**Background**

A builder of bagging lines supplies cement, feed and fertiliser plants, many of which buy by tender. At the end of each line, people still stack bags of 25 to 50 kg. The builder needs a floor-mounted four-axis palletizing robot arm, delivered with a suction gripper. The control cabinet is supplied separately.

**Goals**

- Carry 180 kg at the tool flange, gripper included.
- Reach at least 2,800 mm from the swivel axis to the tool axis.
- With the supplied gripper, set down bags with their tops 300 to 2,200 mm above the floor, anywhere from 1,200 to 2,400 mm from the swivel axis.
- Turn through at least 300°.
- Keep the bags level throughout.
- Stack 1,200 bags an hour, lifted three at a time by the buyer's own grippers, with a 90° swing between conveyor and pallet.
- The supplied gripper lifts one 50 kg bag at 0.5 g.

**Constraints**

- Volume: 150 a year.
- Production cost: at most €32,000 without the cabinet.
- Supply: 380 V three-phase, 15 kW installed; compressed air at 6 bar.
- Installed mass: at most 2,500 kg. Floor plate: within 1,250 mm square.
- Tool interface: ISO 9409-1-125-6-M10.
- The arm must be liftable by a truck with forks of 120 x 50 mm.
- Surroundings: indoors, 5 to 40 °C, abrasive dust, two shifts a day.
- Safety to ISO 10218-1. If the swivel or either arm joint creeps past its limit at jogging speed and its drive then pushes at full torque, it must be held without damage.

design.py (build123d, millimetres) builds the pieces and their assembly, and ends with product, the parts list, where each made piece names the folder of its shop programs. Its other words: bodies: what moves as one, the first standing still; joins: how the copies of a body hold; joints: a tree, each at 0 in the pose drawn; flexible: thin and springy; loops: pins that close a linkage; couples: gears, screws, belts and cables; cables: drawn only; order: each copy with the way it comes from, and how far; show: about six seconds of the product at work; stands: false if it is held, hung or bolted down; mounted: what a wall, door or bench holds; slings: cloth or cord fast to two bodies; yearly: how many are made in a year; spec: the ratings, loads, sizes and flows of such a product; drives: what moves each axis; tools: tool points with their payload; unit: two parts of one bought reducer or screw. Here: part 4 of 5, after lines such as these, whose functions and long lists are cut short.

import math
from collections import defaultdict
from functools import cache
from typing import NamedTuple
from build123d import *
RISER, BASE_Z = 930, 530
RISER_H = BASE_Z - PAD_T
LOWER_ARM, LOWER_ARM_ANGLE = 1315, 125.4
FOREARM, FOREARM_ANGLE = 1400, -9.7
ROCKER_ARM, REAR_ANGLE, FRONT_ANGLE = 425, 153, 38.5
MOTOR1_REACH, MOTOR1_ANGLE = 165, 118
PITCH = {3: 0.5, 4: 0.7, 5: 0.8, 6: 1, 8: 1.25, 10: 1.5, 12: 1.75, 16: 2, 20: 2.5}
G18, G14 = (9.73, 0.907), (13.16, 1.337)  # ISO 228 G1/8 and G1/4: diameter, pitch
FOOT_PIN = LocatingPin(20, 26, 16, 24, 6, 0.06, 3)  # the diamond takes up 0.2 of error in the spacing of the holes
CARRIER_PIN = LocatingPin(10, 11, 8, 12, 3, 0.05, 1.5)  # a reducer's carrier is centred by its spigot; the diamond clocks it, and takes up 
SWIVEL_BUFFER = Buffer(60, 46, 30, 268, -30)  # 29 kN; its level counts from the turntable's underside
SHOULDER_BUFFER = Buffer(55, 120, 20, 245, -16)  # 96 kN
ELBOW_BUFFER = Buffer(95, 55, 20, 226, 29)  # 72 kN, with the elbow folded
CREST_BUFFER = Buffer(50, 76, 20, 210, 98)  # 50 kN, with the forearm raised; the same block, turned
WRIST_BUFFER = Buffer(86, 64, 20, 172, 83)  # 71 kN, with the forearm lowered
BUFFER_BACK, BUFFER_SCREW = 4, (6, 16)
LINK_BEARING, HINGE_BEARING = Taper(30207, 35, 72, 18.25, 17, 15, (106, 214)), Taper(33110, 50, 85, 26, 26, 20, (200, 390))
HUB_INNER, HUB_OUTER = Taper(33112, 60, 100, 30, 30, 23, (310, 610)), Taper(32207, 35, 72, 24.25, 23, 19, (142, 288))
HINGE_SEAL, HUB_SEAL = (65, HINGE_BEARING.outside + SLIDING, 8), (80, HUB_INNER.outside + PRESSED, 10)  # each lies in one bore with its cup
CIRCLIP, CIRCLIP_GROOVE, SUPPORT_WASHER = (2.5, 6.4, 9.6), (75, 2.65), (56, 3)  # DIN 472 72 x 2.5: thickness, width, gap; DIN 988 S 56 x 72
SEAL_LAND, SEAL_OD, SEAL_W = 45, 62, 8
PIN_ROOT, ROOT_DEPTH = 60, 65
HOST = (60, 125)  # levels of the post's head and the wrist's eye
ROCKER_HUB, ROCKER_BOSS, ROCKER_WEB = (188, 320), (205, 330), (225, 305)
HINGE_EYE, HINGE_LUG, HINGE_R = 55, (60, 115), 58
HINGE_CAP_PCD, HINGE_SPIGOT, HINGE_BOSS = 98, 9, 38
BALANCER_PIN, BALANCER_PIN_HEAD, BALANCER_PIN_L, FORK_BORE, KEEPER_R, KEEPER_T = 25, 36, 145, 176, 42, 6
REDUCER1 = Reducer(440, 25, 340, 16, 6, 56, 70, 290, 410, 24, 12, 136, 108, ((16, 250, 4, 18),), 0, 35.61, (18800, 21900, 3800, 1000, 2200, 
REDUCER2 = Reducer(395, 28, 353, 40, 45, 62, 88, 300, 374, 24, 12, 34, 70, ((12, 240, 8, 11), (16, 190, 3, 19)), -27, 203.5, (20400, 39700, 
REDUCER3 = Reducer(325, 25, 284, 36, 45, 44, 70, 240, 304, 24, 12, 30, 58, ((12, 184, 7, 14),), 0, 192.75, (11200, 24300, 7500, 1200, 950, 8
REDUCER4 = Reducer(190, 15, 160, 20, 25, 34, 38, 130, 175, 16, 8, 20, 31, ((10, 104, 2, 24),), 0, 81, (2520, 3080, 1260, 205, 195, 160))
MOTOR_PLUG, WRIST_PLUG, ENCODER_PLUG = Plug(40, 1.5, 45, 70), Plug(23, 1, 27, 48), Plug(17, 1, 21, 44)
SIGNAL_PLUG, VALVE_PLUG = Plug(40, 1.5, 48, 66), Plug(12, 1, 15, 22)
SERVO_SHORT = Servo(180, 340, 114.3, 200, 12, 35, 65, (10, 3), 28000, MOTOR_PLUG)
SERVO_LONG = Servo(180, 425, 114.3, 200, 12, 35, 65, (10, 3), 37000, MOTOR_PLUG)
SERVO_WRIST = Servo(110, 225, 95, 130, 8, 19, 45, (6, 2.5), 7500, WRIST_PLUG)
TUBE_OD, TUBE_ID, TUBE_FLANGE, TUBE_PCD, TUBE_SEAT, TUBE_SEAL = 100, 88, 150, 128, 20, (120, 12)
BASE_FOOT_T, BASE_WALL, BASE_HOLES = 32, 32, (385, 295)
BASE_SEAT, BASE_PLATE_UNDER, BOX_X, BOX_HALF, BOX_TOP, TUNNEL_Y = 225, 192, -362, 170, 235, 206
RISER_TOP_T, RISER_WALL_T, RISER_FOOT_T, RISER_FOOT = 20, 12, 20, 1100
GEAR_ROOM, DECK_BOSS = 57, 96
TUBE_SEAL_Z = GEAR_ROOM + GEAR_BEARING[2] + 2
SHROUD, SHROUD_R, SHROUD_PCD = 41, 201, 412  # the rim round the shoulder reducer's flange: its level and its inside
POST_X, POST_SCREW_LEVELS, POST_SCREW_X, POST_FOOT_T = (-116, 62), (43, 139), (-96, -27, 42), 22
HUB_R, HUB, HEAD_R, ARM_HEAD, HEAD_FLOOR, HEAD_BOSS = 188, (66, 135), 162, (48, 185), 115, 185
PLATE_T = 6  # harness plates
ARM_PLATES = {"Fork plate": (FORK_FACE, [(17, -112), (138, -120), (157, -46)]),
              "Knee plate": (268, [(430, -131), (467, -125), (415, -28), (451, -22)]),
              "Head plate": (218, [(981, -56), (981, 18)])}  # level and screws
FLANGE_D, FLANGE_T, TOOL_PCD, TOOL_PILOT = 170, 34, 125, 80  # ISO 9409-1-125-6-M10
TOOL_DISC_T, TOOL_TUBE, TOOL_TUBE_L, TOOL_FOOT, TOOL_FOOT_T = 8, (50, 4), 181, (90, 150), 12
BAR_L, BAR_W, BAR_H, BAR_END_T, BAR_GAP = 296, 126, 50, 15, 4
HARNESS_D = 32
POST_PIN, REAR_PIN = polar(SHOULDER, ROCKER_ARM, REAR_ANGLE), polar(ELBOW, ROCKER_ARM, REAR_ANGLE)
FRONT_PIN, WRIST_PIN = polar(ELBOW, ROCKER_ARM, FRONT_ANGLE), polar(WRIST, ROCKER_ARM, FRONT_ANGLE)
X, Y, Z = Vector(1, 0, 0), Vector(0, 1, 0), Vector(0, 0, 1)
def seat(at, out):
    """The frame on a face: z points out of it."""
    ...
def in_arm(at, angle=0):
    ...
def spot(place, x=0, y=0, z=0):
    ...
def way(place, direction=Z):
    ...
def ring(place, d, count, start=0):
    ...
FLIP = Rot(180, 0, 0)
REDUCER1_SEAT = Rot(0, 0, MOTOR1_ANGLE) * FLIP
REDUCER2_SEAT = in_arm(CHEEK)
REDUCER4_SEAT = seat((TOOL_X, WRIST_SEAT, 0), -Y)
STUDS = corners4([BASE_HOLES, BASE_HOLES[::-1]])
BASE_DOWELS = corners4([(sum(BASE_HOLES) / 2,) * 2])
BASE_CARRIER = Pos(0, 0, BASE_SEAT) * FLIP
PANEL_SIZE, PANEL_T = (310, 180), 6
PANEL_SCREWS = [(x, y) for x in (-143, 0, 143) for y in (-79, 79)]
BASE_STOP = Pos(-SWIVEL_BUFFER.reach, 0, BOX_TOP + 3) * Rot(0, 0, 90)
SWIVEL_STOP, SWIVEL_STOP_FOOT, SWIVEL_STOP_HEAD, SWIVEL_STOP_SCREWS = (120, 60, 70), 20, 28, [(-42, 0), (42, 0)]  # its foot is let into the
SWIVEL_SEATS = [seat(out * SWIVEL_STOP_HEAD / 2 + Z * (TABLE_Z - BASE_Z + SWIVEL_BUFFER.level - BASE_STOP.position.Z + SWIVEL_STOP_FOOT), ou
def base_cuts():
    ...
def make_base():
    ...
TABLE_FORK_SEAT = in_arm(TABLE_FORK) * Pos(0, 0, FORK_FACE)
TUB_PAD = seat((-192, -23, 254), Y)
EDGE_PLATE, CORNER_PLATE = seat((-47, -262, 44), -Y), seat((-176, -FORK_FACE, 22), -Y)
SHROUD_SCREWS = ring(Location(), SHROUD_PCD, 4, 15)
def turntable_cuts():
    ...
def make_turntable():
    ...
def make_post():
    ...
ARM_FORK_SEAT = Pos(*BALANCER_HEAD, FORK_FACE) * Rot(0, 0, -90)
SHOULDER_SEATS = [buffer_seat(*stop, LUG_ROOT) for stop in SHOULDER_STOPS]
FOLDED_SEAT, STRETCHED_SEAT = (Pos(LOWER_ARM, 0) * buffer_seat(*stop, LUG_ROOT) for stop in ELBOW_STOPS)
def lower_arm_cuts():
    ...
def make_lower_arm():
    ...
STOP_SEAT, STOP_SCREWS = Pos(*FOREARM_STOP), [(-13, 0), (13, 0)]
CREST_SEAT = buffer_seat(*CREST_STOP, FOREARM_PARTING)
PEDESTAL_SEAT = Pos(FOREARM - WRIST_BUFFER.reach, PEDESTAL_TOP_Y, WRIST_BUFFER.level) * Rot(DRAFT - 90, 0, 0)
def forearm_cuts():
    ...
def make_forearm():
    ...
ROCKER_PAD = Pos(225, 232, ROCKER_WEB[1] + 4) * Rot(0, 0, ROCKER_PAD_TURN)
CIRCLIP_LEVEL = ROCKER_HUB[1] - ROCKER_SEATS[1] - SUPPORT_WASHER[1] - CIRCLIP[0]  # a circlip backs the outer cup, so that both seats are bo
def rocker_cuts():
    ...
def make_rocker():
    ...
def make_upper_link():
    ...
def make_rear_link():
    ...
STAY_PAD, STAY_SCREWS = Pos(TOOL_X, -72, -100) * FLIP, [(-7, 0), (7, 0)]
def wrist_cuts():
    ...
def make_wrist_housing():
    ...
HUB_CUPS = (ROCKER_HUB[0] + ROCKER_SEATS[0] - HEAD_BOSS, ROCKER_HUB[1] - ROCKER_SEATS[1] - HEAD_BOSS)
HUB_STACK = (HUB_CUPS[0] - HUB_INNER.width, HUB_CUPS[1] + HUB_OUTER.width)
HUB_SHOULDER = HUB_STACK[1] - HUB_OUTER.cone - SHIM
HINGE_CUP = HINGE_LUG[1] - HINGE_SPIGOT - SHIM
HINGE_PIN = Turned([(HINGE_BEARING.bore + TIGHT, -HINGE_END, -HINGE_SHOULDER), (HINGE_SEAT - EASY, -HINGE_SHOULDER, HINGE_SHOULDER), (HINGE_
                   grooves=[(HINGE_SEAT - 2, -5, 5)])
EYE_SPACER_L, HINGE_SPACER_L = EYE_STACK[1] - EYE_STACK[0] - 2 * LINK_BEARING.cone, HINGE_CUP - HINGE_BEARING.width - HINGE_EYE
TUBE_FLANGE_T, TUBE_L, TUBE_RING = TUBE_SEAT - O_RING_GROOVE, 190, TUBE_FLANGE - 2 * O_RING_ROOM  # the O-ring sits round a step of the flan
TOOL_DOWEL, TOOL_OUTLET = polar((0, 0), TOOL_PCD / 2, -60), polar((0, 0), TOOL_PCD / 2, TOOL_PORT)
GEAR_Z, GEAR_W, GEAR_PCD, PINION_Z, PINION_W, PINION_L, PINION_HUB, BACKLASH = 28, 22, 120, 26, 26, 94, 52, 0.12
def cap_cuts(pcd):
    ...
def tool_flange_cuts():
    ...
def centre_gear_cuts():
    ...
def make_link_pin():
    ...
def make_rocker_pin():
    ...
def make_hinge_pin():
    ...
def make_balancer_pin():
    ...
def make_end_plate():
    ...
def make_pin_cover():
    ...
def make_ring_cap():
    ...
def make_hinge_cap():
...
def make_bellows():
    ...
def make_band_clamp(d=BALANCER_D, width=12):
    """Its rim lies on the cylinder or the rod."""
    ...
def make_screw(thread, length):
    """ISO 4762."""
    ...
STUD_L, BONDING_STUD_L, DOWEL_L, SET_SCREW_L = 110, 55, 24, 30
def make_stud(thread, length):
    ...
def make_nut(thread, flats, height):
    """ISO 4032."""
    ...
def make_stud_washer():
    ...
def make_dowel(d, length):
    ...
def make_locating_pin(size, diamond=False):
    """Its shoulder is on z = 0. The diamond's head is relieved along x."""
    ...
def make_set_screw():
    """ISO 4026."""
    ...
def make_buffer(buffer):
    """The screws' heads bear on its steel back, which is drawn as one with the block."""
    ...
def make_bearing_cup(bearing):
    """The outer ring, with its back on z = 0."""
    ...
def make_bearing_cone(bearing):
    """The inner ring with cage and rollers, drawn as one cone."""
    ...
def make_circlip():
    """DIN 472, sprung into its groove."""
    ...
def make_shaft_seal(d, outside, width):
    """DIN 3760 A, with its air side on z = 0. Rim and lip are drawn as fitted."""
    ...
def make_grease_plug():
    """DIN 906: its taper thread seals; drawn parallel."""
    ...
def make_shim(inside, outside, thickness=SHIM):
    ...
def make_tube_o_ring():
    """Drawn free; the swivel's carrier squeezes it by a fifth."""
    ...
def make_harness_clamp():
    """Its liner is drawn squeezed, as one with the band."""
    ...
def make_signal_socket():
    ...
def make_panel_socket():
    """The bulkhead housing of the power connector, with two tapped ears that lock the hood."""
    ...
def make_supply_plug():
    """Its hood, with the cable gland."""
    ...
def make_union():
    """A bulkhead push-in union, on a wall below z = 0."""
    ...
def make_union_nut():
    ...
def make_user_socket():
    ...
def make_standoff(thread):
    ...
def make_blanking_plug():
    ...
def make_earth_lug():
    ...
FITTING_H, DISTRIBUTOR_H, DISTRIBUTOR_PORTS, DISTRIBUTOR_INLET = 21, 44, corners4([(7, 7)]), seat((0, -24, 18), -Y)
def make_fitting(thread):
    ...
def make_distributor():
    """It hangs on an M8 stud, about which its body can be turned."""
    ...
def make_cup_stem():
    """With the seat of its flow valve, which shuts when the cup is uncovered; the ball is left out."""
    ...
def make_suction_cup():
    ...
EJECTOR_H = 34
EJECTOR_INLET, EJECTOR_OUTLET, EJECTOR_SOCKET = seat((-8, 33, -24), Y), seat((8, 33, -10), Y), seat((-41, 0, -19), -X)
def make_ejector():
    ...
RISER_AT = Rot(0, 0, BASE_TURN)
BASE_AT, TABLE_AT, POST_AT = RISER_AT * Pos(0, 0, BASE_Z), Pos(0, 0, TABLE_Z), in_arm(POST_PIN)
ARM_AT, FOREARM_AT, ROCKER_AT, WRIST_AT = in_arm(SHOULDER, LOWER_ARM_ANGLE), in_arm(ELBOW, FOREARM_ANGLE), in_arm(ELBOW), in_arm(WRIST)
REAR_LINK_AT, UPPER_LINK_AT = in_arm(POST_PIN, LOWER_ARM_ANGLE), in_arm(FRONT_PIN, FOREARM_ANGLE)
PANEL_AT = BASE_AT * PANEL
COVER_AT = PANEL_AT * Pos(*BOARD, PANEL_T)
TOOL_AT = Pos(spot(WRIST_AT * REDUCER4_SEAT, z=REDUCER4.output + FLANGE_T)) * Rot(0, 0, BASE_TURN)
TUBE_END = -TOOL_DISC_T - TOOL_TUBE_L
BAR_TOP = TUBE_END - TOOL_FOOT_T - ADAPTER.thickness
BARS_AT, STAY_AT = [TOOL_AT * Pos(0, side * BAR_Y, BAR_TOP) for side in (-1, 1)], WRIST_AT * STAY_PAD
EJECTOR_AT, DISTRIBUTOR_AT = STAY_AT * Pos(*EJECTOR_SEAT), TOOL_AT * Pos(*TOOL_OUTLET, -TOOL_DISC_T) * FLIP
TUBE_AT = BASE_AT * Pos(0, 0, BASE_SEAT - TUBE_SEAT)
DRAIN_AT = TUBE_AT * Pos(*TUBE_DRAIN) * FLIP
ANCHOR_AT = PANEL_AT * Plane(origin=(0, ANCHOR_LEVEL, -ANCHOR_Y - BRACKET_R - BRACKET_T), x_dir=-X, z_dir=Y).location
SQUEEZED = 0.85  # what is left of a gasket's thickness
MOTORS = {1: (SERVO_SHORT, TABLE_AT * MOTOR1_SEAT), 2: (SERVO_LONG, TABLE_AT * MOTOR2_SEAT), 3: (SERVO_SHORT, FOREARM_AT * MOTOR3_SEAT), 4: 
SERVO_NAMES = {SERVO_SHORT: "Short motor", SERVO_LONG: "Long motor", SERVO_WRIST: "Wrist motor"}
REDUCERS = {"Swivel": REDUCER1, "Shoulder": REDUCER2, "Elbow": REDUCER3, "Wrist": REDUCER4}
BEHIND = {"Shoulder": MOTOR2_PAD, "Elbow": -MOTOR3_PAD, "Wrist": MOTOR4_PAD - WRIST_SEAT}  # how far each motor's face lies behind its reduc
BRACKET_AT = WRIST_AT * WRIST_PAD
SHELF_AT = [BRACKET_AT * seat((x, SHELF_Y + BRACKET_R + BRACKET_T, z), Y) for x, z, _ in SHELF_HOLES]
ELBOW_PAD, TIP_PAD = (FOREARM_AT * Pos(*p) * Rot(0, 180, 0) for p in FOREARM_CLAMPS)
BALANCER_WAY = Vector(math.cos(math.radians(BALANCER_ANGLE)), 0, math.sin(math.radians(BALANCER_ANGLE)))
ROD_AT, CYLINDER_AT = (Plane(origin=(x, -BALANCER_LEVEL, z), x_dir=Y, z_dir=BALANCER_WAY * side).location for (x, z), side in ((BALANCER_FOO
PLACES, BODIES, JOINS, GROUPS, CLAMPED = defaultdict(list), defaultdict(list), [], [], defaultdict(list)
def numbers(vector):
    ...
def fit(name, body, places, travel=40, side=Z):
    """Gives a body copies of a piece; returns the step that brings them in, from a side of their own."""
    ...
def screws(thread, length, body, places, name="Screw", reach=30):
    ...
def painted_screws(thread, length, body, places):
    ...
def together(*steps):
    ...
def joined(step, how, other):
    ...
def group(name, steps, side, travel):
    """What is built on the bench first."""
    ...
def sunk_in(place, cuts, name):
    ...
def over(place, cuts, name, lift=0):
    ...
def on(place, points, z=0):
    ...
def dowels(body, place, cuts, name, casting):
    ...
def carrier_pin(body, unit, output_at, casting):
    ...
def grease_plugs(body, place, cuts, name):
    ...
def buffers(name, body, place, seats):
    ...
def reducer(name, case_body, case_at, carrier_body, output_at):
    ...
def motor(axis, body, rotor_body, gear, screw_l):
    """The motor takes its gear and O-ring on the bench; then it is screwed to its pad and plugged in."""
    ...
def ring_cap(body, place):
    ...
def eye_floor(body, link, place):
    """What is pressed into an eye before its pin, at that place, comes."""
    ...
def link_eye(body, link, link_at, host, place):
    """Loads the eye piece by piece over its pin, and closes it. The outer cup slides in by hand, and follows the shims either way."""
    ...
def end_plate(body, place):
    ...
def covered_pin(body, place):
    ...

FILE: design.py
def harness_clamps(name, body, place):
    steps = []
    for x, y, angle in CLAMPS[name]:
        clamp = place * Pos(x, y, PLATE_T) * Rot(0, 0, angle)
        CLAMPED[name].append((body, clamp * Pos(0, 0, HARNESS_D / 2 + 0.1)))
        steps += [fit("Harness clamp", body, clamp, 20), screws(5, 8, body, on(clamp, [(0, -CLAMP_EARS), (0, CLAMP_EARS)], CLAMP_T))]
    return steps


def harness_holder(name, body, place, plate=None):
    """A plate with its screws, and then its clamps."""
    plate = plate or CLAMP_PLATE
    return [fit(name, body, place, 20), screws(8 if name in ARM_PLATES else 6, 16, body, on(place, plate.holes, plate.thickness)), *harness_clamps(name, body, place)]


def through_wall(name, body, places, wall):
    return [fit(name, body, places), fit("Union nut", body, [p * Pos(0, 0, -wall) for p in places], 22, -Z)]


def riser_steps():
    quarters = [RISER_AT * Rot(0, 0, 90 * k) for k in range(4)]
    wall = Plane(origin=(-RISER / 2, RISER_WALL_T - RISER / 2, RISER_FOOT_T), x_dir=X, z_dir=-Y).location
    steps = [fit("Riser foot", "base", RISER_AT), *[joined(fit("Riser wall", "base", q * wall, 40, Y), "weld", "Riser foot-1") for q in quarters],
             fit("Riser top", "base", RISER_AT * Pos(0, 0, RISER_H - RISER_TOP_T)), joined(fit("Foot pad", "base", [q * Pos(0, 0, RISER_H) for q in quarters]), "weld", "Riser top-1")]
    JOINS.extend([f"Riser wall-{k + 1}", other, "weld"] for k in range(4) for other in ("Riser top-1", f"Riser wall-{(k + 1) % 4 + 1}"))
    dowel = Pos(*BASE_DOWELS[0], BASE_Z) * Rot(0, 0, 45)  # the diamond is relieved along the line between the two pins
    return steps + [fit("Stud", "base", on(RISER_AT, STUDS, RISER_H + 1 + STUD_L), 40),
                    *[joined(fit(name, "base", quarters[k] * dowel), "press", f"Foot pad-{k + 1}") for name, k in (("Foot dowel", 0), ("Diamond dowel", 2))]]


def panel_steps():
    power, signal = on(PANEL_AT, [POWER_SOCKET, SIGNAL_SOCKET], PANEL_T)
    lug, drain = PANEL_AT * Pos(*EARTH_STUD, PANEL_T) * Rot(0, 0, 90), PANEL_AT * Pos(*DRAIN_UNION, PANEL_T)
    return [fit("Connector panel", "base", PANEL_AT), fit("Panel socket", "base", power), fit("Signal socket", "base", signal), screws(4, 10, "base", on(power, POWER_SCREWS, 4) + on(signal, SIGNAL_SCREWS, 4)),
            *through_wall("Air union", "base", on(PANEL_AT, PANEL_UNIONS, PANEL_T), PANEL_T), *through_wall("Drain union", "base", [drain], PANEL_T),
            joined(fit("Blanking plug", "base", drain * Pos(0, 0, 20), 20), "press", "Drain union-1"), fit("Earth lug", "base", lug), screws(6, 8, "base", [lug * Pos(0, 0, 2)]),
            fit("Base bracket", "base", ANCHOR_AT, 20, -Y), screws(6, 12, "base", [ANCHOR_AT * seat((x, ANCHOR_Y + BRACKET_R, z), -Y) for x, z, _ in ANCHOR_HOLES]),
            *harness_clamps("Base bracket", "base", ANCHOR_AT)]


def battery_steps():
    """The board comes out with its cover, for a change of cell."""
    inside = COVER_AT * FLIP
    cover = [fit("Battery cover", "base", COVER_AT), fit("Standoff", "base", on(inside, BOARD_HOLES), 20), fit("Battery board", "base", inside * Pos(0, 0, STANDOFF)),
             screws(3, 6, "base", on(inside, BOARD_HOLES, STANDOFF + BOARD_T))]
    return [group("battery", cover, way(PANEL_AT), 50), screws(4, 12, "base", on(COVER_AT, HATCH_SCREWS, PANEL_T))]


def swivel_steps():
    """Built upside down, on the turntable. The cable tube is greased and eased through its seal by hand, with the lip in view, before the base comes over its flange."""
    cuts, case_at, stop = base_cuts(), TABLE_AT * REDUCER1_SEAT, BASE_AT * BASE_STOP * Pos(0, 0, -SWIVEL_STOP_FOOT)
    gear, bearing = TABLE_AT * Rot(0, 0, MOTOR1_ANGLE) * Pos(0, 0, GEAR_Z), TABLE_AT * Pos(0, 0, GEAR_ROOM)
    drive = [together(reducer("Swivel", "turntable", case_at, "base", BASE_AT * BASE_CARRIER), fit("Swivel input sleeve", "centre gear", case_at),
                      fit("Swivel sleeve bearing", "base", case_at * Pos(0, 0, disc_room(REDUCER1)[1]))),
             fit("Centre gear", "centre gear", gear), screws(6, 40, "centre gear", sunk_in(gear, centre_gear_cuts(), "screws")),
             together(joined(fit("Gear bearing inner", "centre gear", bearing), "press", "Centre gear-1"), fit("Gear bearing outer", "turntable", bearing))]
    tube = [fit("Cable tube", "base", TUBE_AT), fit("Hose fitting", "base", DRAIN_AT, 20), fit("Tube O-ring", "base", TUBE_AT * Pos(0, 0, TUBE_FLANGE_T), 190)]
    base = [fit("Base", "base", BASE_AT), carrier_pin("base", REDUCER1, BASE_AT * BASE_CARRIER, "Base-1"), fit("Swivel stop", "base", stop),
            screws(12, 30, "base", sunk_in(stop, swivel_stop_cuts(), "screws")), *buffers("Swivel buffer", "base", stop, SWIVEL_SEATS)]
    return [fit("Turntable", "turntable", TABLE_AT), joined(fit("Tube seal", "turntable", TABLE_AT * Pos(0, 0, TUBE_SEAL_Z + TUBE_SEAL[1] + 1) * FLIP, 100), "press", "Turntable-1"),
            group("swivel reducer", drive, -Z, 110), screws(12, 40, "turntable", over(TABLE_AT, turntable_cuts(), "reducer screws", REDUCER1.flange_t)[:REDUCER1.screws]),
            group("cable tube", tube, -Z, 200), group("base", base, -Z, 100), screws(16, 50, "base", sunk_in(BASE_AT, cuts, "carrier screws")), screws(6, 20, "base", sunk_in(BASE_AT, cuts, "tube screws")),
            joined(fit("Tube liner", "base", BASE_AT * Pos(0, 0, BASE_PLATE_UNDER) * FLIP), "glue", "Cable tube-1"),
            {"put": joined(fit("Tube liner", "base", TUBE_AT * Pos(0, 0, TUBE_L)), "glue", "Cable tube-1")["put"], "path": [[0, 0, 75], [-30, 50, 0], [0, 0, 450]]}]


def base_steps():
    nuts, power = on(BASE_AT, STUDS, BASE_FOOT_T - 2), PANEL_AT * Pos(*POWER_SOCKET, PANEL_T)
    stud, screw = over(BASE_AT, base_cuts(), "bonding")
    return [group("swivel", swivel_steps(), Z, 100), fit("Stud washer", "base", nuts, 60), fit("Stud nut", "base", [p * Pos(0, 0, 3) for p in nuts], 60),
            fit("Bonding stud", "base", stud * Pos(0, 0, BONDING_STUD_L - 16)), fit("Bonding nut", "base", stud, 60), screws(8, 16, "base", [screw]),
            group("panel", panel_steps(), way(PANEL_AT), 50), screws(6, 16, "base", on(PANEL_AT, PANEL_SCREWS, PANEL_T)), *battery_steps(),
            fit("Supply plug", "base", power, 30), screws(6, 20, "base", on(power, POWER_LOCKS, POWER_H + HOOD_EAR)),
            fit("Signal plug", "base", PANEL_AT * Pos(*SIGNAL_SOCKET, PANEL_T + SIGNAL_H), 20)]


PINS_AT = {"post": POST_AT * Pos(0, 0, HOST[1]), "wrist": in_arm(WRIST_PIN) * Pos(0, 0, HOST[1]), "hub": ARM_AT * Pos(LOWER_ARM, 0, HEAD_BOSS),
           "rear": in_arm(REAR_PIN) * Pos(0, 0, ROCKER_BOSS[0]) * FLIP, "front": in_arm(FRONT_PIN) * Pos(0, 0, ROCKER_BOSS[0]) * FLIP}


def turntable_steps():
    cuts = turntable_cuts()
    cover = TABLE_AT * REDUCER2_SEAT * Pos(0, 0, SHROUD)
    return [dowels("turntable", TABLE_AT, cuts, "post dowels", "Turntable-1"), fit("Post", "turntable", POST_AT, 30, Y), painted_screws(10, 40, "turntable", over(TABLE_AT, cuts, "post screws", POST_FOOT_T)),
            reducer("Shoulder", "turntable", TABLE_AT * REDUCER2_SEAT, "lower arm", ARM_AT * Pos(0, 0, REDUCER2.output)),
            painted_screws(12, 45, "turntable", over(TABLE_AT, cuts, "reducer screws", REDUCER2.flange_t)[REDUCER1.screws:]), grease_plugs("turntable", TABLE_AT, cuts, "grease ports"),
            fit("Shroud cover", "turntable", cover, 60), painted_screws(4, 10, "turntable", on(cover, SHROUD_SCREWS, SHROUD_COVER.thickness)),
            *harness_holder("Tub plate", "turntable", TABLE_AT * TUB_PAD, TUB_PLATE),
            *[{"put": fit("Grease plug", "turntable", port)["put"], "path": [[0, 0, 170], [0, math.copysign(200, port.position.Y), 0]]} for port in over(TABLE_AT, cuts, "deck ports")],
            *motor(1, "turntable", "swivel rotor", "Pinion", 50), *motor(2, "turntable", "shoulder rotor", "Shoulder", 45)]


def lower_arm_steps():
    cuts = lower_arm_cuts()
    arm = [fit("Lower arm", "lower arm", ARM_AT), fit("Rocker pin", "lower arm", PINS_AT["hub"], 80), screws(6, 40, "lower arm", sunk_in(ARM_AT, cuts, "pin screws")),
           *[carrier_pin("lower arm", unit, ARM_AT * Pos(x, 0, unit.output), "Lower arm-1") for unit, x in ((REDUCER2, 0), (REDUCER3, LOWER_ARM))],
           *buffers("Shoulder buffer", "lower arm", ARM_AT, SHOULDER_SEATS),
           *buffers("Elbow buffer", "lower arm", ARM_AT, [FOLDED_SEAT]), *buffers("Root buffer", "lower arm", ARM_AT, [STRETCHED_SEAT])]
    return [group("lower arm", arm, -Y, 70), *[screws(thread, 50, "lower arm", sunk_in(ARM_AT, cuts, f"shoulder screws M{thread}"), name, 200) for thread, name in ((12, "Screw"), (16, "Painted screw"))]]


def forearm_steps():
    cuts, stop = forearm_cuts(), FOREARM_AT * STOP_SEAT
    arm = [fit("Forearm", "forearm", FOREARM_AT), reducer("Elbow", "forearm", FOREARM_AT, "lower arm", ARM_AT * Pos(LOWER_ARM, 0, REDUCER3.output)),
           painted_screws(12, 40, "forearm", over(FOREARM_AT, cuts, "reducer screws", REDUCER3.flange_t)), grease_plugs("forearm", FOREARM_AT, cuts, "grease ports"),
           *motor(3, "forearm", "elbow rotor", "Elbow", 55), fit("Stop block", "forearm", stop),
           painted_screws(8, 25, "forearm", sunk_in(stop, stop_block_cuts(), "screws")), *buffers("Wrist buffer", "forearm", FOREARM_AT, [PEDESTAL_SEAT]), *buffers("Root buffer", "forearm", FOREARM_AT, [CREST_SEAT])]
    return [group("forearm", arm, Y, 70), screws(12, 50, "lower arm", sunk_in(ARM_AT, lower_arm_cuts(), "elbow screws"))]


def wrist_steps():
    """Both cones are pressed onto the hinge pin, each against the pin's far end, before the cups slide in over them."""
    cuts, flange, lugs = wrist_cuts(), tool_flange_cuts(), (WRIST_AT, WRIST_AT * FLIP)
    flange_group = [fit("Tool flange", "flange", TOOL_AT), carrier_pin("flange", REDUCER4, TOOL_AT * Pos(0, 0, FLANGE_T) * FLIP, "Tool flange-1")]
    wrist = [fit("Wrist housing", "wrist", WRIST_AT), reducer("Wrist", "wrist", WRIST_AT * REDUCER4_SEAT, "flange", TOOL_AT * Pos(0, 0, FLANGE_T) * FLIP),
             painted_screws(8, 25, "wrist", over(WRIST_AT, cuts, "reducer screws", REDUCER4.flange_t)), *[grease_plugs("wrist", WRIST_AT, cuts, name) for name in ("grease port", "grease vent")],
             *motor(4, "wrist", "wrist rotor", "Wrist", 40), fit("Grease plug", "flange", TOOL_AT * Pos(0, 0, FLANGE_T) * FLIP, 20),
             group("flange", flange_group, -Z, 30), screws(10, 35, "flange", sunk_in(TOOL_AT, flange, "carrier screws")),
             fit("Ejector stay", "wrist", STAY_AT, 20), painted_screws(5, 16, "wrist", on(STAY_AT, STAY_SCREWS, PLATE_T))]
    hinge = [fit("Hinge pin", "forearm", WRIST_AT, 230), fit("Set screw", "forearm", FOREARM_AT * seat((FOREARM, HINGE_PIN.grooves[0][0] / 2 + SET_SCREW_L, 0), Y), 50)]
    for lug in lugs:
        wrist.append(joined(fit("Hinge seal", "wrist", lug * Pos(0, 0, HINGE_LUG[0]), 60), "press", "Wrist housing-1"))
        hinge += [fit("Hinge spacer", "forearm", lug * Pos(0, 0, HINGE_EYE + HINGE_SPACER_L) * FLIP, 70, -Z), joined(fit("Hinge cone", "forearm", lug * Pos(0, 0, HINGE_CUP) * FLIP, 70, -Z), "press", "Hinge pin-1")]
    for lug in lugs:
        cap, back = lug * Pos(0, 0, HINGE_LUG[1]), lug * Pos(0, 0, HINGE_CUP)
        hinge += [fit("Hinge cup", "wrist", back * FLIP, 70, -Z), fit("Hinge shim", "wrist", back), fit("Hinge cap", "wrist", cap), painted_screws(6, 16, "wrist", sunk_in(cap, cap_cuts(HINGE_CAP_PCD), "screws"))]
    return [group("wrist", wrist, way(FOREARM_AT, X), 140), *hinge]


def link_steps(name, link_at, near, far, host, swing):
    """The link takes its rocker pin on the bench, enters the rocker swung aside, and is swung home. Its other pin comes through its seat from behind."""
    body, link, near, far = name.lower(), f"{name}-1", PINS_AT[near], PINS_AT[far]
    bench = [fit(name, body, link_at), *eye_floor(body, link, near), *eye_floor(body, link, far), fit("Link pin", "rocker", near, 90, -Z), *link_eye(body, link, link_at, "rocker", near)]
    swung = {"turn": {"at": numbers(near.position), "axis": [0, 1, 0], "angle": swing}, "path": [[0, ROOT_DEPTH + 4, 0], numbers(way(link_at, Y) * 200)]}
    heads = [p for p in sunk_in(ROCKER_AT, rocker_cuts(), "pin screws") if (p.position - near.position).length < ROCKER_ARM]
    return [{**group(body, bench, Y, ROOT_DEPTH), **swung}, screws(6, 40, "rocker", heads), *covered_pin(host, far), *link_eye(body, link, link_at, host, far)]

def linkage_steps():
    """The rocker goes onto its pin like a wheel's hub; then each link is hung between its two pins."""
    hub = PINS_AT["hub"]
    inner, outer = hub * Pos(0, 0, HUB_CUPS[0]) * FLIP, hub * Pos(0, 0, HUB_CUPS[1])
    rocker = [fit("Rocker", "rocker", ROCKER_AT), fit("Bore circlip", "rocker", ROCKER_AT * Pos(0, 0, CIRCLIP_LEVEL), 50), fit("Support washer", "rocker", outer * Pos(0, 0, -SUPPORT_WASHER[1]), 50),
              *[joined(fit(name, "rocker", at, 70), "press", "Rocker-1") for name, at in (("Hub outer cup", outer), ("Hub inner cup", inner))], fit("Hub inner cone", "lower arm", inner, 70),
              joined(fit("Hub seal", "rocker", ROCKER_AT * Pos(0, 0, ROCKER_HUB[0]), 20, -Z), "press", "Rocker-1")]
    return [group("rocker", rocker, -Y, 150), fit("Shim", "lower arm", hub * Pos(0, 0, HUB_SHOULDER)), fit("Hub outer cone", "lower arm", outer, 70),
            *end_plate("lower arm", hub * Pos(0, 0, HUB_STACK[1])), *ring_cap("rocker", ROCKER_AT * Pos(0, 0, ROCKER_HUB[1])),
            *link_steps("Rear link", REAR_LINK_AT, "rear", "post", "turntable", 25), *link_steps("Upper link", UPPER_LINK_AT, "front", "wrist", "wrist", -15)]


def balancer_steps():
    """It is pinned in empty, and charged afterwards."""
    unit = [together(fit("Balancer cylinder", "cylinder", CYLINDER_AT), fit("Balancer rod", "piston rod", ROD_AT), fit("Bellows", "piston rod", ROD_AT),
                     fit("Band clamp", "cylinder", ROD_AT * Pos(0, 0, BELLOWS[1] - 6)))]
    swung = BALANCER_WAY.rotate(Axis.Y, 18)  # its foot goes into the fork first; then it is swung up into the arm
    steps = [{**group("balancer", unit, swung, 100), "turn": {"at": numbers(ROD_AT.position), "axis": [0, 1, 0], "angle": 18}, "path": [numbers(swung * 110), [0, -250, 0]]}]
    for body, place in (("turntable", TABLE_AT * TABLE_FORK_SEAT), ("lower arm", ARM_AT * ARM_FORK_SEAT)):
        steps += [fit("Balancer pin", body, place, BALANCER_PIN_L + 10), fit("Keeper", body, place, 20), painted_screws(5, 16, body, on(place, KEEPER.holes, KEEPER_T))]
    return steps


def harness_steps():
    arm = zip(ARM_PLATES.items(), (FORK_PLATE, KNEE_PLATE, HEAD_PLATE))
    return [*harness_holder("Corner plate", "turntable", TABLE_AT * CORNER_PLATE, CORNER_PLATE_CUT), *harness_holder("Edge plate", "turntable", TABLE_AT * EDGE_PLATE, EDGE_PLATE_CUT),
            *[step for (name, (level, _)), plate in arm for step in harness_holder(name, "lower arm", ARM_AT * Pos(0, 0, level), plate)],
            *harness_holder("Clamp plate", "rocker", ROCKER_AT * ROCKER_PAD), *harness_holder("Elbow bracket", "forearm", ELBOW_PAD, ELBOW_BRACKET), *harness_holder("Clamp plate", "forearm", TIP_PAD),
            *harness_holder("Wrist bracket", "wrist", BRACKET_AT, WRIST_BRACKET), *through_wall("Air union", "wrist", SHELF_AT[:2], BRACKET_T), *through_wall("User socket", "wrist", SHELF_AT[2:], BRACKET_T)]


def gripper_steps():
    disc, foot, adapter = (TOOL_AT * Pos(0, 0, z) for z in (-TOOL_DISC_T, TUBE_END - TOOL_FOOT_T, BAR_TOP))
    gussets = [disc * Rot(0, 0, a) * Plane(origin=(TOOL_TUBE[0] / 2, GUSSET.thickness / 2, 0), x_dir=X, z_dir=-Y).location for a in (0, 120, 240)]
    post = [fit("Tool disc", "flange", disc), joined(fit("Tool tube", "flange", TOOL_AT * Pos(0, 0, TUBE_END), 20, -Z), "weld", "Tool disc-1"),
            joined(joined(fit("Gusset", "flange", gussets, 20, -Y), "weld", "Tool disc-1"), "weld", "Tool tube-1"), joined(fit("Tool foot", "flange", foot, 20, -Z), "weld", "Tool tube-1"),
            joined(fit("Dowel", "flange", TOOL_AT * Pos(*TOOL_DOWEL, -DOWEL_L / 2 - 0.5), 30), "press", "Tool disc-1")]  # its end stands out below, so the disc grips it over its full thickness
    bars = []
    for k, bar in enumerate(BARS_AT):
        steps, cups = [fit("Vacuum bar", "flange", bar)], on(bar, CUPS, -BAR_H)
        for turn in (0, 180):
            end = bar * Rot(0, 0, turn) * seat((BAR_L / 2, 0, 0), X)
            cover = end * Pos(0, 0, SQUEEZED * GASKET.thickness)
            steps += [fit("Bar gasket", "flange", end, 20), fit("Bar end", "flange", cover, 20), screws(5, 20, "flange", sunk_in(cover, bar_end_cuts(), "screws"))]
        steps += [together(fit("Cup stem", "flange", cups, 20, -Z), fit("Suction cup", "flange", cups)), fit("Vacuum fitting", "flange", on(bar, BAR_PORTS), 20)]
        bars.append(group(f"vacuum bar {k + 1}", steps, -Z, 40))
    array = [fit("Bar adapter", "flange", adapter), *bars, screws(8, 30, "flange", on(adapter, BAR_SCREWS, ADAPTER.thickness))]
    return [group("tool post", post, -Z, 30),
            screws(10, 20, "flange", over(TOOL_AT, tool_flange_cuts(), "tool screws", TOOL_DISC_T), reach=210), fit("Distributor", "flange", DISTRIBUTOR_AT, 20),
            group("suction array", array, -Z, 30), screws(8, 25, "flange", on(foot, FOOT_SCREWS, TOOL_FOOT_T)), fit("Ejector", "wrist", EJECTOR_AT, 60, Y),
            screws(4, 40, "wrist", on(EJECTOR_AT * FLIP, EJECTOR_SCREWS, EJECTOR_H)), fit("Valve plug", "wrist", EJECTOR_AT * EJECTOR_SOCKET, 15)]


STEPS = [*riser_steps(), *base_steps(), *turntable_steps(), *lower_arm_steps(), *forearm_steps(), *wrist_steps(), *linkage_steps(), *balancer_steps(), *harness_steps(), *gripper_steps()]


# ================================================================ cables and tubes
def cable(d, finish, *points):
    """Points are (body, place) or (body, place, heading); without a heading the cable runs on from the point before to the next."""
    places, through = [Vector(point[1]) for point in points], []
    for k, (body, _, *heading) in enumerate(points):
        run = Vector(heading[0]) if heading else (places[k] - places[k - 1]).normalized() + (places[k + 1] - places[k]).normalized()
        through.append([body, numbers(places[k]), numbers(run.normalized())])
    return {"d": d, "finish": finish, "through": through}


def leaving(body, place, z):
    return body, spot(place, z=z), way(place)


def entering(body, place, z):
    return body, spot(place, z=z), -way(place)


def clamped(name, index=0, side=1):
    body, place = CLAMPED[name][index]
    return body, place.position, way(place, X) * side


def motor_lead(axis, body, socket):
    servo, place = MOTORS[axis]
    plug, mouth = motor_sockets(servo)[socket]
    return entering(body, place * mouth, plug.length)


def up_the_tube(lane):
    """From its clamp in the base to its clamp on the turntable, a sleeve has 730 of free length to twist in."""
    side = HARNESS_D / 2 + 2 if lane else -HARNESS_D / 2 - 2
    return [clamped("Base bracket", lane, -1), ("base", spot(BASE_AT, -100, 1.6 * side, 104), way(BASE_AT, (1, -side / 150, 0))), ("base", spot(BASE_AT, 0, side, 204), Z),
            ("turntable", spot(TABLE_AT, side, 0, 125 + 60 * lane), Z)]


def behind_panel(at, depth):
    return "base", spot(PANEL_AT, *at, PANEL_T - depth), -way(PANEL_AT)


def supply_cables():
    """From the cabinet, over the floor, to the panel."""
    cables, back = [], way(PANEL_AT)
    ends = [(*POWER_SOCKET, POWER_H + HOOD_H, 30, BLACK_RUBBER), (*SIGNAL_SOCKET, SIGNAL_H + SIGNAL_PLUG.length, 24, BLACK_RUBBER)] + [(*p, 20, 8, PALE_TUBE) for p in PANEL_UNIONS]
    for x, y, z, d, finish in ends + [(EARTH_STUD[0] + 22, EARTH_STUD[1], 7, 6, BLACK_RUBBER)]:
        out = 230 if d > 8 else 170
        cables.append(cable(d, finish, leaving("base", PANEL_AT * Pos(x, y), PANEL_T + z), ("base", spot(PANEL_AT, x, y - 115, out), -Z), ("base", spot(PANEL_AT, x, -520, out + 5), -Z),
                            ("base", spot(PANEL_AT, x, d / 2 - PANEL_AT.position.Z, out + 150), back), ("base", spot(PANEL_AT, x, d / 2 - PANEL_AT.position.Z, out + 230), back)))
    return cables


def drive_cables():
    """The sleeve that goes up the cable tube to motors 1 and 2, the cell's lead, and the swivel's grease drain."""
    branch, end = ("turntable", spot(TABLE_AT, -250, 95, 262), (-0.1, 1, -0.35)), ("turntable", spot(TABLE_AT, -10, 296, 222), (1, 0.15, 0.4))
    cables = [cable(HARNESS_D, SLEEVE, *up_the_tube(1), ("turntable", spot(TABLE_AT, -88, -1, 290), -X), clamped("Tub plate", 1, -1), branch, ("turntable", spot(TABLE_AT, -225, 215, 225)),
                    ("turntable", spot(TABLE_AT, -125, 278, 205)), end)]
    for socket, d in enumerate((14, 8)):
        cables += [cable(d, BLACK_RUBBER, branch, motor_lead(1, "turntable", socket)), cable(d, BLACK_RUBBER, end, motor_lead(2, "turntable", socket))]
    for lane in (0, 1):
        cables += [cable(d, BLACK_RUBBER, behind_panel(socket, 22), up_the_tube(lane)[0]) for d, socket in ((16, POWER_SOCKET), (10, SIGNAL_SOCKET))]
    slack = [("base", spot(PANEL_AT, *p)) for p in ((-60, -30, -70), (-110, -10, -110), (-118, 30, -75))]  # lets the cover come out
    return cables + [cable(3, BLACK_RUBBER, leaving("base", COVER_AT * FLIP * Pos(*BOARD_PLUG), STANDOFF + BOARD_T), *slack, (*behind_panel(SIGNAL_SOCKET, 22)[:2], way(PANEL_AT))),
                     cable(8, PALE_TUBE, leaving("base", DRAIN_AT, FITTING_H), ("base", spot(BASE_AT, -90, -100, 96)), (*behind_panel(DRAIN_UNION, 20)[:2], way(PANEL_AT)))]


def arm_cables():
    """The harness, and the leads that join and leave it. Its loops over the elbow and under the wrist are long enough for the forearm at its lowest."""
    start, fork, tip, end = up_the_tube(0)[0], clamped("Elbow bracket", 0, -1), clamped("Clamp plate", 1, -1), clamped("Wrist bracket", 0, -1)
    round_turntable = [("turntable", (-125, 1, 1053), -X), clamped("Tub plate", 0, -1), ("turntable", (-322, -85, 972), (-0.35, -1, -0.62)), ("turntable", (-332, -215, 905), (0.12, -1, -0.42)),
                       clamped("Corner plate"), ("turntable", (-130, -328, 836)), clamped("Edge plate"), ("turntable", (150, -292, 864))]
    up_the_arm = [("lower arm", (249, -310, 945)), ("lower arm", (290, -320, 1075)), ("lower arm", (294, -322, 1175)), clamped("Fork plate"), ("lower arm", (205, -322, 1385)),
                  *[clamped(name, k) for name in ("Knee plate", "Head plate") for k in (0, 1)], ("lower arm", (-429, -246, 2090))]
    over_rocker = [("rocker", p) for p in ((-540, -284, 2133), (-573, -349, 2225), (-505, -366, 2305), (-385, -346, 2362))] + [clamped("Clamp plate")]
    elbow_loop = [("rocker", p) for p in ((-405, -296, 2556), (-540, -215, 2574), (-670, -110, 2540), (-680, 20, 2506), (-590, 88, 2508))] + [("forearm", p) for p in ((-400, 100, 2532), (-296, 124, 2526))]
    along_forearm = [fork, clamped("Elbow bracket", 1, -1), *[("forearm", spot(FOREARM_AT, *p)) for p in ((505, 36, -146), (685, 2, -134), (860, -4, -120))], tip]
    wrist_loop = [("forearm", (715, 115, 2055)), ("forearm", (795, 265, 1975)), ("wrist", (890, 280, 1910)), ("wrist", (995, 195, 1905))]
    harness = cable(HARNESS_D, SLEEVE, *up_the_tube(0), *round_turntable, *up_the_arm, *over_rocker, *elbow_loop, *along_forearm, *wrist_loop, end)
    valve_lead = cable(5, BLACK_RUBBER, tip, ("forearm", (682, 115, 1985)), ("forearm", (735, 185, 1885)), ("wrist", (865, 165, 1822)), entering("wrist", EJECTOR_AT * EJECTOR_SOCKET, VALVE_PLUG.length))
    cables = [harness, valve_lead]
    for k, d in enumerate((14, 8)):
        to_motor3 = [("forearm", spot(FOREARM_AT, *p)) for p in ((190, 150 - 14 * k, -185), (60, 165 - 14 * k, -190), (-50, 122 - 8 * k, -200 - 20 * k))]
        cables += [cable(8, PALE_TUBE, behind_panel(PANEL_UNIONS[k], 20), start), cable(d, BLACK_RUBBER, fork, *to_motor3, motor_lead(3, "forearm", k)),
                   cable(10 - 4 * k, BLACK_RUBBER, end, ("wrist", spot(WRIST_AT, 200 - 15 * k, 68, -118)), motor_lead(4, "wrist", k))]
    for k, (d, finish, z) in enumerate([(8, BLUE_TUBE, -20), (8, BLUE_TUBE, -20), (7, BLACK_RUBBER, -24)]):
        top = SHELF_AT[k] * Pos(0, 0, z)
        cables.append(cable(d, finish, end, ("wrist", (end[1] + top.position) / 2 + Z * (36 + 14 * k), X + Y * 0.2), leaving("wrist", top, 0)))
    return cables


def gripper_cables():
    """Air goes to the ejector on the wrist. Its vacuum crosses axis 4 in a free loop of hose, which is long enough to lie once round the tool post either way.
    Four tubes on the tool draw from the bars. The second air line is spare."""
    by_wrist = lambda *points: [("wrist", TOOL_AT.position + Vector(p)) for p in points]
    loop = by_wrist((-108, 160, -74), (-125, 255, -50), (-60, 325, -34), (20, 280, -28))
    cables = [cable(8, PALE_TUBE, leaving("wrist", SHELF_AT[0], 20), *by_wrist((-70, 165, 10), (-122, 150, -40), (-122, 122, -66)), entering("wrist", EJECTOR_AT * EJECTOR_INLET, 0)),
              cable(8, RED_TUBE, leaving("wrist", EJECTOR_AT * EJECTOR_OUTLET, 0), *loop, entering("flange", DISTRIBUTOR_AT * DISTRIBUTOR_INLET, 0))]
    routes = [[(75, 10, -100), (125, -40, -135)], [(42, 5, -100), (10, -48, -128), (-70, -62, -140)]], [[(62, 62, -105), (118, 64, -145)], [(5, 62, -105), (-75, 64, -140)]]
    for bar, side, pair in zip(BARS_AT, (-1, 1), routes):
        for port, route, mouth in zip(BAR_PORTS, pair, [p for p in DISTRIBUTOR_PORTS if p[1] * side > 0]):
            cables.append(cable(8, BLUE_TUBE, leaving("flange", DISTRIBUTOR_AT * Pos(mouth[0], -mouth[1]), DISTRIBUTOR_H), *[("flange", spot(TOOL_AT, *p)) for p in route], entering("flange", bar * Pos(*port), FITTING_H)))
    return cables


# ================================================================ materials and finishes
YELLOW, BLACK_PAINT, BLACK_STEEL, BLACK_RUBBER, BLUE_TUBE, PALE_TUBE = "#e8b800 paint", "#303236 paint", "blackened steel", "black rubber", "#1558c0 plastic", "#e6e6e0 plastic"
RED_TUBE, SLEEVE = "#c03040 plastic", "#77776f fabric"
IRON, PLATE, C45, ALLOY, STAINLESS = "ductile iron", "mild steel S235", "steel C45", "alloy steel 42CrMo4", "stainless steel 304"
ALUMINIUM, PROFILE = "aluminium 6061-T6", "aluminium 6063-T6"


def made(material, finish, *names):
    return {name: {"folder": name.lower().replace(" ", "_"), "material": material, "finish": finish} for name in names}


def bought(name, material, finish, grams, *threads):
    return {"bought": name, "material": material, "finish": finish, "grams": round(grams, 1), **({"threads": list(threads)} if threads else {})}


def thread(male, d, pitch, start, end, at=(0, 0)):
    return {"male": male, "d": d, "pitch": pitch, "from": numbers([*at, start]), "to": numbers([*at, end])}


def reducer_pieces(name, finish, rated):
    unit = REDUCERS[name]
    sold_as = f"{'hollow ' * (unit is REDUCER1)}cycloidal reducer, {unit.flange} flange, ratio {unit.ratio}, {rated} N m rated and 2.5 times that at peak, with main bearings and input gear"
    part = lambda k, finish="steel", *threads: bought(sold_as, "steel", finish, unit.grams[k], *threads)
    outputs = [thread(False, d, PITCH[d], unit.output, unit.output - depth, (p.X, p.Y)) for p, d, depth in output_threads(unit)]
    outputs += [thread(False, 10, 1, unit.output, unit.output - 11)] * (unit is REDUCER4)
    pieces = {"case": part(0, finish), "carrier": part(1, "steel", *outputs), "disc": part(2), "crank": part(3), "bearing": part(4),
              "seal": bought(sold_as, "rubber NBR", BLACK_RUBBER, 0.0008 * unit.carrier ** 2), "O-ring": bought(sold_as, "rubber NBR", BLACK_RUBBER, 0.03 * unit.spigot)}
    if unit is REDUCER1:
        pieces["input sleeve"] = part(5, "steel", *[thread(False, 6, 1, -GEAR_Z - 4, 10 - GEAR_Z, (p.X, p.Y)) for p in ring(Location(), GEAR_PCD, 8)])
        pieces["sleeve bearing"] = bought(sold_as, "steel", "steel", 650)
    else:
        pieces["input gear"] = part(5)
    return {f"{name} {key}": piece for key, piece in pieces.items()}


def motor_pieces(servo, rating):
    sold_as = f"AC servo motor 380 V {rating}, {servo.square} flange, with 24 V brake, absolute encoder rated for performance level d, and thermal protector (PTC thermistor)"
    sockets = [thread(True, plug.thread, plug.pitch, 76 - servo.length, 64 - servo.length, tuple(p.position)[:2]) for plug, p in motor_sockets(servo)]
    end = thread(False, shaft_screw(servo), PITCH[shaft_screw(servo)], servo.shaft_l, servo.shaft_l - 20)
    parts = {"case": ("aluminium", "#1c1d20 paint", 0.35, *sockets), "stator": ("steel", "copper", 0.3), "rotor": ("steel", "steel", 0.26, end), "bearing": ("steel", "steel", 0.01),
             "brake": ("steel", BLACK_STEEL, 0.06), "encoder": ("aluminium", "black plastic", 0.01)}
    return {f"{SERVO_NAMES[servo]} {key}": bought(sold_as, material, finish, share * servo.grams, *threads) for key, (material, finish, share, *threads) in parts.items()}


def taper_pieces(name, bearing):
    sold_as = "taper roller bearing {}, {} x {} x {}".format(*bearing)
    return {f"{name} {part}": bought(sold_as, "steel", "steel", grams) for part, grams in zip(("cup", "cone"), bearing.grams)}


def bought_buffer(buffer):
    sold_as = "polyurethane stop buffer {} x {} x {}, 95 Shore A, bonded to a steel back with two holes".format(*buffer.size, buffer.height)
    grams = buffer.radial * buffer.axial * (7.85 * BUFFER_BACK + 1.2 * (buffer.height - BUFFER_BACK)) / 1000
    return bought(sold_as, "rubber", BLACK_RUBBER if buffer is SWIVEL_BUFFER else YELLOW, grams)


def bought_pin(size, form, grade, grams):
    sold_as = f"hardened and ground stepped locating pin, {form} head {size.head} {grade} x {size.height} with a tapered nose, shank {size.shank} m6 x {size.length}"
    return bought(sold_as, "steel", "steel", grams)


def bought_plug(name, finish, grams, plug):
    return bought(name, "zinc", finish, grams, thread(False, plug.thread, plug.pitch, 0, -10))


def hinge(name, parent, child, at, axis, **more):
    return {"name": name, "type": "hinge", "on": parent, "moves": child, "at": numbers(at), "axis": numbers(axis), **more}


def pivot(at, level=0):
    return spot(in_arm(at), z=level)


if __name__ == "__main__":
    def placed(name, piece):
        return [place * piece for place in PLACES[name]]

    assembly = Compound(children=[
        *placed("Riser foot", make_riser_foot()),  # Riser foot
        *placed("Riser wall", make_riser_wall()),  # Riser wall
        *placed("Riser top", make_riser_top()),  # Riser top
        *placed("Foot pad", make_foot_pad()),  # Foot pad
        *placed("Stud", make_stud(20, STUD_L)),  # Stud
        *placed("Foot dowel", make_locating_pin(FOOT_PIN)),  # Foot dowel
        *placed("Diamond dowel", make_locating_pin(FOOT_PIN, diamond=True)),  # Diamond dowel
        *placed("Carrier diamond pin", make_locating_pin(CARRIER_PIN, diamond=True)),  # Carrier diamond pin
        *placed("Swivel case", make_reducer_case(REDUCER1)),  # Swivel case
        *placed("Swivel O-ring", make_reducer_o_ring(REDUCER1)),  # Swivel O-ring
        *placed("Swivel seal", make_reducer_seal(REDUCER1)),  # Swivel seal
        *placed("Swivel bearing", make_reducer_bearing(REDUCER1)),  # Swivel bearing
        *placed("Swivel carrier", make_reducer_carrier(REDUCER1)),  # Swivel carrier
        *placed("Swivel disc", make_reducer_disc(REDUCER1)),  # Swivel disc
        *placed("Swivel crank", make_reducer_crank(REDUCER1)),  # Swivel crank
        *placed("Swivel input sleeve", make_input_sleeve()),  # Swivel input sleeve
        *placed("Swivel sleeve bearing", make_sleeve_bearing()),  # Swivel sleeve bearing
        *placed("Centre gear", make_centre_gear()),  # Centre gear
        *placed("Gear bearing inner", make_gear_bearing(False)),  # Gear bearing inner
        *placed("Gear bearing outer", make_gear_bearing(True)),  # Gear bearing outer
        *placed("Base", make_base()),  # Base
        *placed("Cable tube", make_cable_tube()),  # Cable tube
        *placed("Hose fitting", make_fitting(G18)),  # Hose fitting
        *placed("Tube liner", make_tube_liner()),  # Tube liner
        *placed("Tube O-ring", make_tube_o_ring()),  # Tube O-ring
        *placed("Dowel", make_dowel(10, DOWEL_L)),  # Dowel
        *placed("Stop block", make_stop_block()),  # Stop block
        *placed("Swivel stop", make_swivel_stop()),  # Swivel stop
        *placed("Swivel buffer", make_buffer(SWIVEL_BUFFER)),  # Swivel buffer
        *placed("Shoulder buffer", make_buffer(SHOULDER_BUFFER)),  # Shoulder buffer
        *placed("Elbow buffer", make_buffer(ELBOW_BUFFER)),  # Elbow buffer
        *placed("Root buffer", make_buffer(CREST_BUFFER)),  # Root buffer
        *placed("Wrist buffer", make_buffer(WRIST_BUFFER)),  # Wrist buffer
        *placed("Turntable", make_turntable()),  # Turntable
        *placed("Tube seal", make_shaft_seal(TUBE_OD, *TUBE_SEAL)),  # Tube seal
        *placed("Stud washer", make_stud_washer()),  # Stud washer
        *placed("Stud nut", make_nut(20, 30, 18)),  # Stud nut
        *placed("Bonding stud", make_stud(8, BONDING_STUD_L)),  # Bonding stud
        *placed("Bonding nut", make_nut(8, 13, 6.8)),  # Bonding nut
        *placed("Connector panel", make_connector_panel()),  # Connector panel
        *placed("Panel socket", make_panel_socket()),  # Panel socket
        *placed("Signal socket", make_signal_socket()),  # Signal socket
        *placed("Base bracket", make_base_bracket()),  # Base bracket
        *placed("Air union", make_union()),  # Air union
        *placed("Drain union", make_union()),  # Drain union
        *placed("Blanking plug", make_blanking_plug()),  # Blanking plug
        *placed("Union nut", make_union_nut()),  # Union nut
        *placed("Earth lug", make_earth_lug()),  # Earth lug
        *placed("Battery cover", make_battery_cover()),  # Battery cover
        *placed("Standoff", make_standoff(3)),  # Standoff
        *placed("Battery board", make_battery_board()),  # Battery board
        *placed("Supply plug", make_supply_plug()),  # Supply plug
        *placed("Signal plug", make_plug(SIGNAL_PLUG)),  # Signal plug
        *placed("Post", make_post()),  # Post
        *placed("Link pin", make_link_pin()),  # Link pin
        *placed("Pin cover", make_pin_cover()),  # Pin cover
        *placed("Shoulder case", make_reducer_case(REDUCER2)),  # Shoulder case
        *placed("Shoulder O-ring", make_reducer_o_ring(REDUCER2)),  # Shoulder O-ring
        *placed("Shoulder seal", make_reducer_seal(REDUCER2)),  # Shoulder seal
        *placed("Shoulder bearing", make_reducer_bearing(REDUCER2)),  # Shoulder bearing
        *placed("Shoulder carrier", make_reducer_carrier(REDUCER2)),  # Shoulder carrier
        *placed("Shoulder disc", make_reducer_disc(REDUCER2)),  # Shoulder disc
        *placed("Shoulder crank", make_reducer_crank(REDUCER2)),  # Shoulder crank
        *placed("Shroud cover", make_shroud_cover()),  # Shroud cover
        *placed("Tub plate", make_tub_plate()),  # Tub plate
        *placed("Grease plug", make_grease_plug()),  # Grease plug
        *placed("Short motor case", make_motor_case(SERVO_SHORT)),  # Short motor case
        *placed("Short motor stator", make_motor_stator(SERVO_SHORT)),  # Short motor stator
        *placed("Short motor bearing", make_motor_bearing(SERVO_SHORT)),  # Short motor bearing
        *placed("Short motor brake", make_motor_brake(SERVO_SHORT)),  # Short motor brake
        *placed("Short motor encoder", make_motor_encoder(SERVO_SHORT)),  # Short motor encoder
        *placed("Short motor rotor", make_motor_rotor(SERVO_SHORT)),  # Short motor rotor
        *placed("Pinion", make_pinion()),  # Pinion
        *placed("Motor plug", make_plug(MOTOR_PLUG)),  # Motor plug
        *placed("Encoder plug", make_plug(ENCODER_PLUG)),  # Encoder plug
        *placed("Motor O-ring", make_motor_o_ring(SERVO_SHORT)),  # Motor O-ring
        *placed("Long motor case", make_motor_case(SERVO_LONG)),  # Long motor case
        *placed("Long motor stator", make_motor_stator(SERVO_LONG)),  # Long motor stator
        *placed("Long motor bearing", make_motor_bearing(SERVO_LONG)),  # Long motor bearing
        *placed("Long motor brake", make_motor_brake(SERVO_LONG)),  # Long motor brake
        *placed("Long motor encoder", make_motor_encoder(SERVO_LONG)),  # Long motor encoder
        *placed("Long motor rotor", make_motor_rotor(SERVO_LONG)),  # Long motor rotor
        *placed("Shoulder input gear", make_input_gear(REDUCER2, SERVO_LONG, BEHIND["Shoulder"])),  # Shoulder input gear
        *placed("Lower arm", make_lower_arm()),  # Lower arm
        *placed("Rocker pin", make_rocker_pin()),  # Rocker pin
        *placed("Forearm", make_forearm()),  # Forearm
        *placed("Elbow case", make_reducer_case(REDUCER3)),  # Elbow case
        *placed("Elbow O-ring", make_reducer_o_ring(REDUCER3)),  # Elbow O-ring
        *placed("Elbow seal", make_reducer_seal(REDUCER3)),  # Elbow seal
        *placed("Elbow bearing", make_reducer_bearing(REDUCER3)),  # Elbow bearing
        *placed("Elbow carrier", make_reducer_carrier(REDUCER3)),  # Elbow carrier
        *placed("Elbow disc", make_reducer_disc(REDUCER3)),  # Elbow disc
        *placed("Elbow crank", make_reducer_crank(REDUCER3)),  # Elbow crank
        *placed("Elbow input gear", make_input_gear(REDUCER3, SERVO_SHORT, BEHIND["Elbow"])),  # Elbow input gear
        *placed("Tool flange", make_tool_flange()),  # Tool flange
        *placed("Ejector stay", make_ejector_stay()),  # Ejector stay
        *placed("Wrist housing", make_wrist_housing()),  # Wrist housing
        *placed("Wrist case", make_reducer_case(REDUCER4)),  # Wrist case
        *placed("Wrist O-ring", make_reducer_o_ring(REDUCER4)),  # Wrist O-ring
        *placed("Wrist seal", make_reducer_seal(REDUCER4)),  # Wrist seal
        *placed("Wrist bearing", make_reducer_bearing(REDUCER4)),  # Wrist bearing
        *placed("Wrist carrier", make_reducer_carrier(REDUCER4)),  # Wrist carrier
        *placed("Wrist disc", make_reducer_disc(REDUCER4)),  # Wrist disc
        *placed("Wrist crank", make_reducer_crank(REDUCER4)),  # Wrist crank
        *placed("Wrist motor case", make_motor_case(SERVO_WRIST)),  # Wrist motor case
        *placed("Wrist motor stator", make_motor_stator(SERVO_WRIST)),  # Wrist motor stator
        *placed("Wrist motor bearing", make_motor_bearing(SERVO_WRIST)),  # Wrist motor bearing
        *placed("Wrist motor brake", make_motor_brake(SERVO_WRIST)),  # Wrist motor brake
        *placed("Wrist motor encoder", make_motor_encoder(SERVO_WRIST)),  # Wrist motor encoder
        *placed("Wrist motor rotor", make_motor_rotor(SERVO_WRIST)),  # Wrist motor rotor
        *placed("Wrist input gear", make_input_gear(REDUCER4, SERVO_WRIST, BEHIND["Wrist"])),  # Wrist input gear
        *placed("Wrist motor O-ring", make_motor_o_ring(SERVO_WRIST)),  # Wrist motor O-ring
        *placed("Wrist motor plug", make_plug(WRIST_PLUG)),  # Wrist motor plug
        *placed("Hinge pin", make_hinge_pin()),  # Hinge pin
        *placed("Set screw", make_set_screw()),  # Set screw

        *placed("Pivot seal", make_shaft_seal(SEAL_LAND, SEAL_OD, SEAL_W)),  # Pivot seal
        *placed("Hinge spacer", make_hinge_spacer()),  # Hinge spacer
        *placed("Shim", make_shim(HUB_OUTER.bore, SEAL_LAND)),  # Shim
        *placed("Cap shim", make_shim(56, LINK_BEARING.outside)),  # Cap shim
        *placed("Hinge shim", make_shim(65, HINGE_BEARING.outside)),  # Hinge shim
        *placed("Hinge seal", make_shaft_seal(*HINGE_SEAL)),  # Hinge seal
        *placed("Bearing cup", make_bearing_cup(LINK_BEARING)),  # Bearing cup
        *placed("Bearing cone", make_bearing_cone(LINK_BEARING)),  # Bearing cone
        *placed("Hinge cup", make_bearing_cup(HINGE_BEARING)),  # Hinge cup
        *placed("Hinge cone", make_bearing_cone(HINGE_BEARING)),  # Hinge cone
        *placed("Hub inner cup", make_bearing_cup(HUB_INNER)),  # Hub inner cup
        *placed("Hub inner cone", make_bearing_cone(HUB_INNER)),  # Hub inner cone
        *placed("Hub outer cup", make_bearing_cup(HUB_OUTER)),  # Hub outer cup
        *placed("Hub outer cone", make_bearing_cone(HUB_OUTER)),  # Hub outer cone
        *placed("Hinge cap", make_hinge_cap()),  # Hinge cap
        *placed("Rocker", make_rocker()),  # Rocker
        *placed("Hub seal", make_shaft_seal(*HUB_SEAL)),  # Hub seal
        *placed("Bore circlip", make_circlip()),  # Bore circlip
        *placed("Support washer", make_shim(SUPPORT_WASHER[0], HUB_OUTER.outside, SUPPORT_WASHER[1])),  # Support washer
        *placed("Ring cap", make_ring_cap()),  # Ring cap
        *placed("Rear link", make_rear_link()),  # Rear link
        *placed("Eye spacer", make_eye_spacer()),  # Eye spacer
        *placed("Upper link", make_upper_link()),  # Upper link
        *placed("End plate", make_end_plate()),  # End plate
        *placed("Balancer cylinder", make_balancer_cylinder()),  # Balancer cylinder
        *placed("Balancer rod", make_balancer_rod()),  # Balancer rod
        *placed("Bellows", make_bellows()),  # Bellows
        *placed("Band clamp", make_band_clamp()),  # Band clamp
        *placed("Balancer pin", make_balancer_pin()),  # Balancer pin
        *placed("Keeper", make_keeper()),  # Keeper
        *placed("Corner plate", make_corner_plate()),  # Corner plate
        *placed("Harness clamp", make_harness_clamp()),  # Harness clamp
        *placed("Edge plate", make_edge_plate()),  # Edge plate
        *placed("Fork plate", make_fork_plate()),  # Fork plate
        *placed("Knee plate", make_knee_plate()),  # Knee plate
        *placed("Head plate", make_head_plate()),  # Head plate
        *placed("Clamp plate", make_clamp_plate()),  # Clamp plate
        *placed("Elbow bracket", make_elbow_bracket()),  # Elbow bracket
        *placed("Wrist bracket", make_wrist_bracket()),  # Wrist bracket
        *placed("User socket", make_user_socket()),  # User socket
        *placed("Tool disc", make_tool_disc()),  # Tool disc
        *placed("Tool tube", make_tool_tube()),  # Tool tube
        *placed("Gusset", make_gusset()),  # Gusset
        *placed("Tool foot", make_tool_foot()),  # Tool foot
        *placed("Vacuum bar", make_vacuum_bar()),  # Vacuum bar
        *placed("Bar gasket", make_bar_gasket()),  # Bar gasket
        *placed("Bar end", make_bar_end()),  # Bar end
        *placed("Cup stem", make_cup_stem()),  # Cup stem
        *placed("Suction cup", make_suction_cup()),  # Suction cup
        *placed("Vacuum fitting", make_fitting(G14)),  # Vacuum fitting
        *placed("Bar adapter", make_bar_adapter()),  # Bar adapter
        *placed("Ejector", make_ejector()),  # Ejector
        *placed("Valve plug", make_plug(VALVE_PLUG)),  # Valve plug
        *placed("Distributor", make_distributor()),  # Distributor
        *placed("Screw M3x6", make_screw(3, 6)),  # Screw M3x6
        *placed("Screw M4x10", make_screw(4, 10)),  # Screw M4x10
        *placed("Painted screw M4x10", make_screw(4, 10)),  # Painted screw M4x10
        *placed("Screw M4x12", make_screw(4, 12)),  # Screw M4x12
        *placed("Screw M4x40", make_screw(4, 40)),  # Screw M4x40
        *placed("Screw M5x8", make_screw(5, 8)),  # Screw M5x8
        *placed("Painted screw M5x16", make_screw(5, 16)),  # Painted screw M5x16
        *placed("Painted screw M5x20", make_screw(5, 20)),  # Painted screw M5x20
        *placed("Screw M5x20", make_screw(5, 20)),  # Screw M5x20
        *placed("Screw M5x40", make_screw(5, 40)),  # Screw M5x40
        *placed("Screw M6x8", make_screw(6, 8)),  # Screw M6x8
        *placed("Screw M6x12", make_screw(6, 12)),  # Screw M6x12
        *placed("Screw M6x16", make_screw(6, 16)),  # Screw M6x16
        *placed("Painted screw M6x16", make_screw(6, 16)),  # Painted screw M6x16
        *placed("Screw M6x20", make_screw(6, 20)),  # Screw M6x20
        *placed("Painted screw M6x20", make_screw(6, 20)),  # Painted screw M6x20
        *placed("Screw M6x40", make_screw(6, 40)),  # Screw M6x40
        *placed("Screw M8x16", make_screw(8, 16)),  # Screw M8x16
        *placed("Screw M8x20", make_screw(8, 20)),  # Screw M8x20
        *placed("Screw M8x25", make_screw(8, 25)),  # Screw M8x25
        *placed("Painted screw M8x25", make_screw(8, 25)),  # Painted screw M8x25
        *placed("Screw M8x30", make_screw(8, 30)),  # Screw M8x30
        *placed("Screw M8x45", make_screw(8, 45)),  # Screw M8x45
        *placed("Screw M8x50", make_screw(8, 50)),  # Screw M8x50
        *placed("Screw M8x55", make_screw(8, 55)),  # Screw M8x55
        *placed("Screw M10x20", make_screw(10, 20)),  # Screw M10x20
        *placed("Screw M10x35", make_screw(10, 35)),  # Screw M10x35
        *placed("Painted screw M10x40", make_screw(10, 40)),  # Painted screw M10x40
        *placed("Screw M12x30", make_screw(12, 30)),  # Screw M12x30
        *placed("Screw M12x35", make_screw(12, 35)),  # Screw M12x35
        *placed("Screw M12x40", make_screw(12, 40)),  # Screw M12x40
        *placed("Painted screw M12x40", make_screw(12, 40)),  # Painted screw M12x40
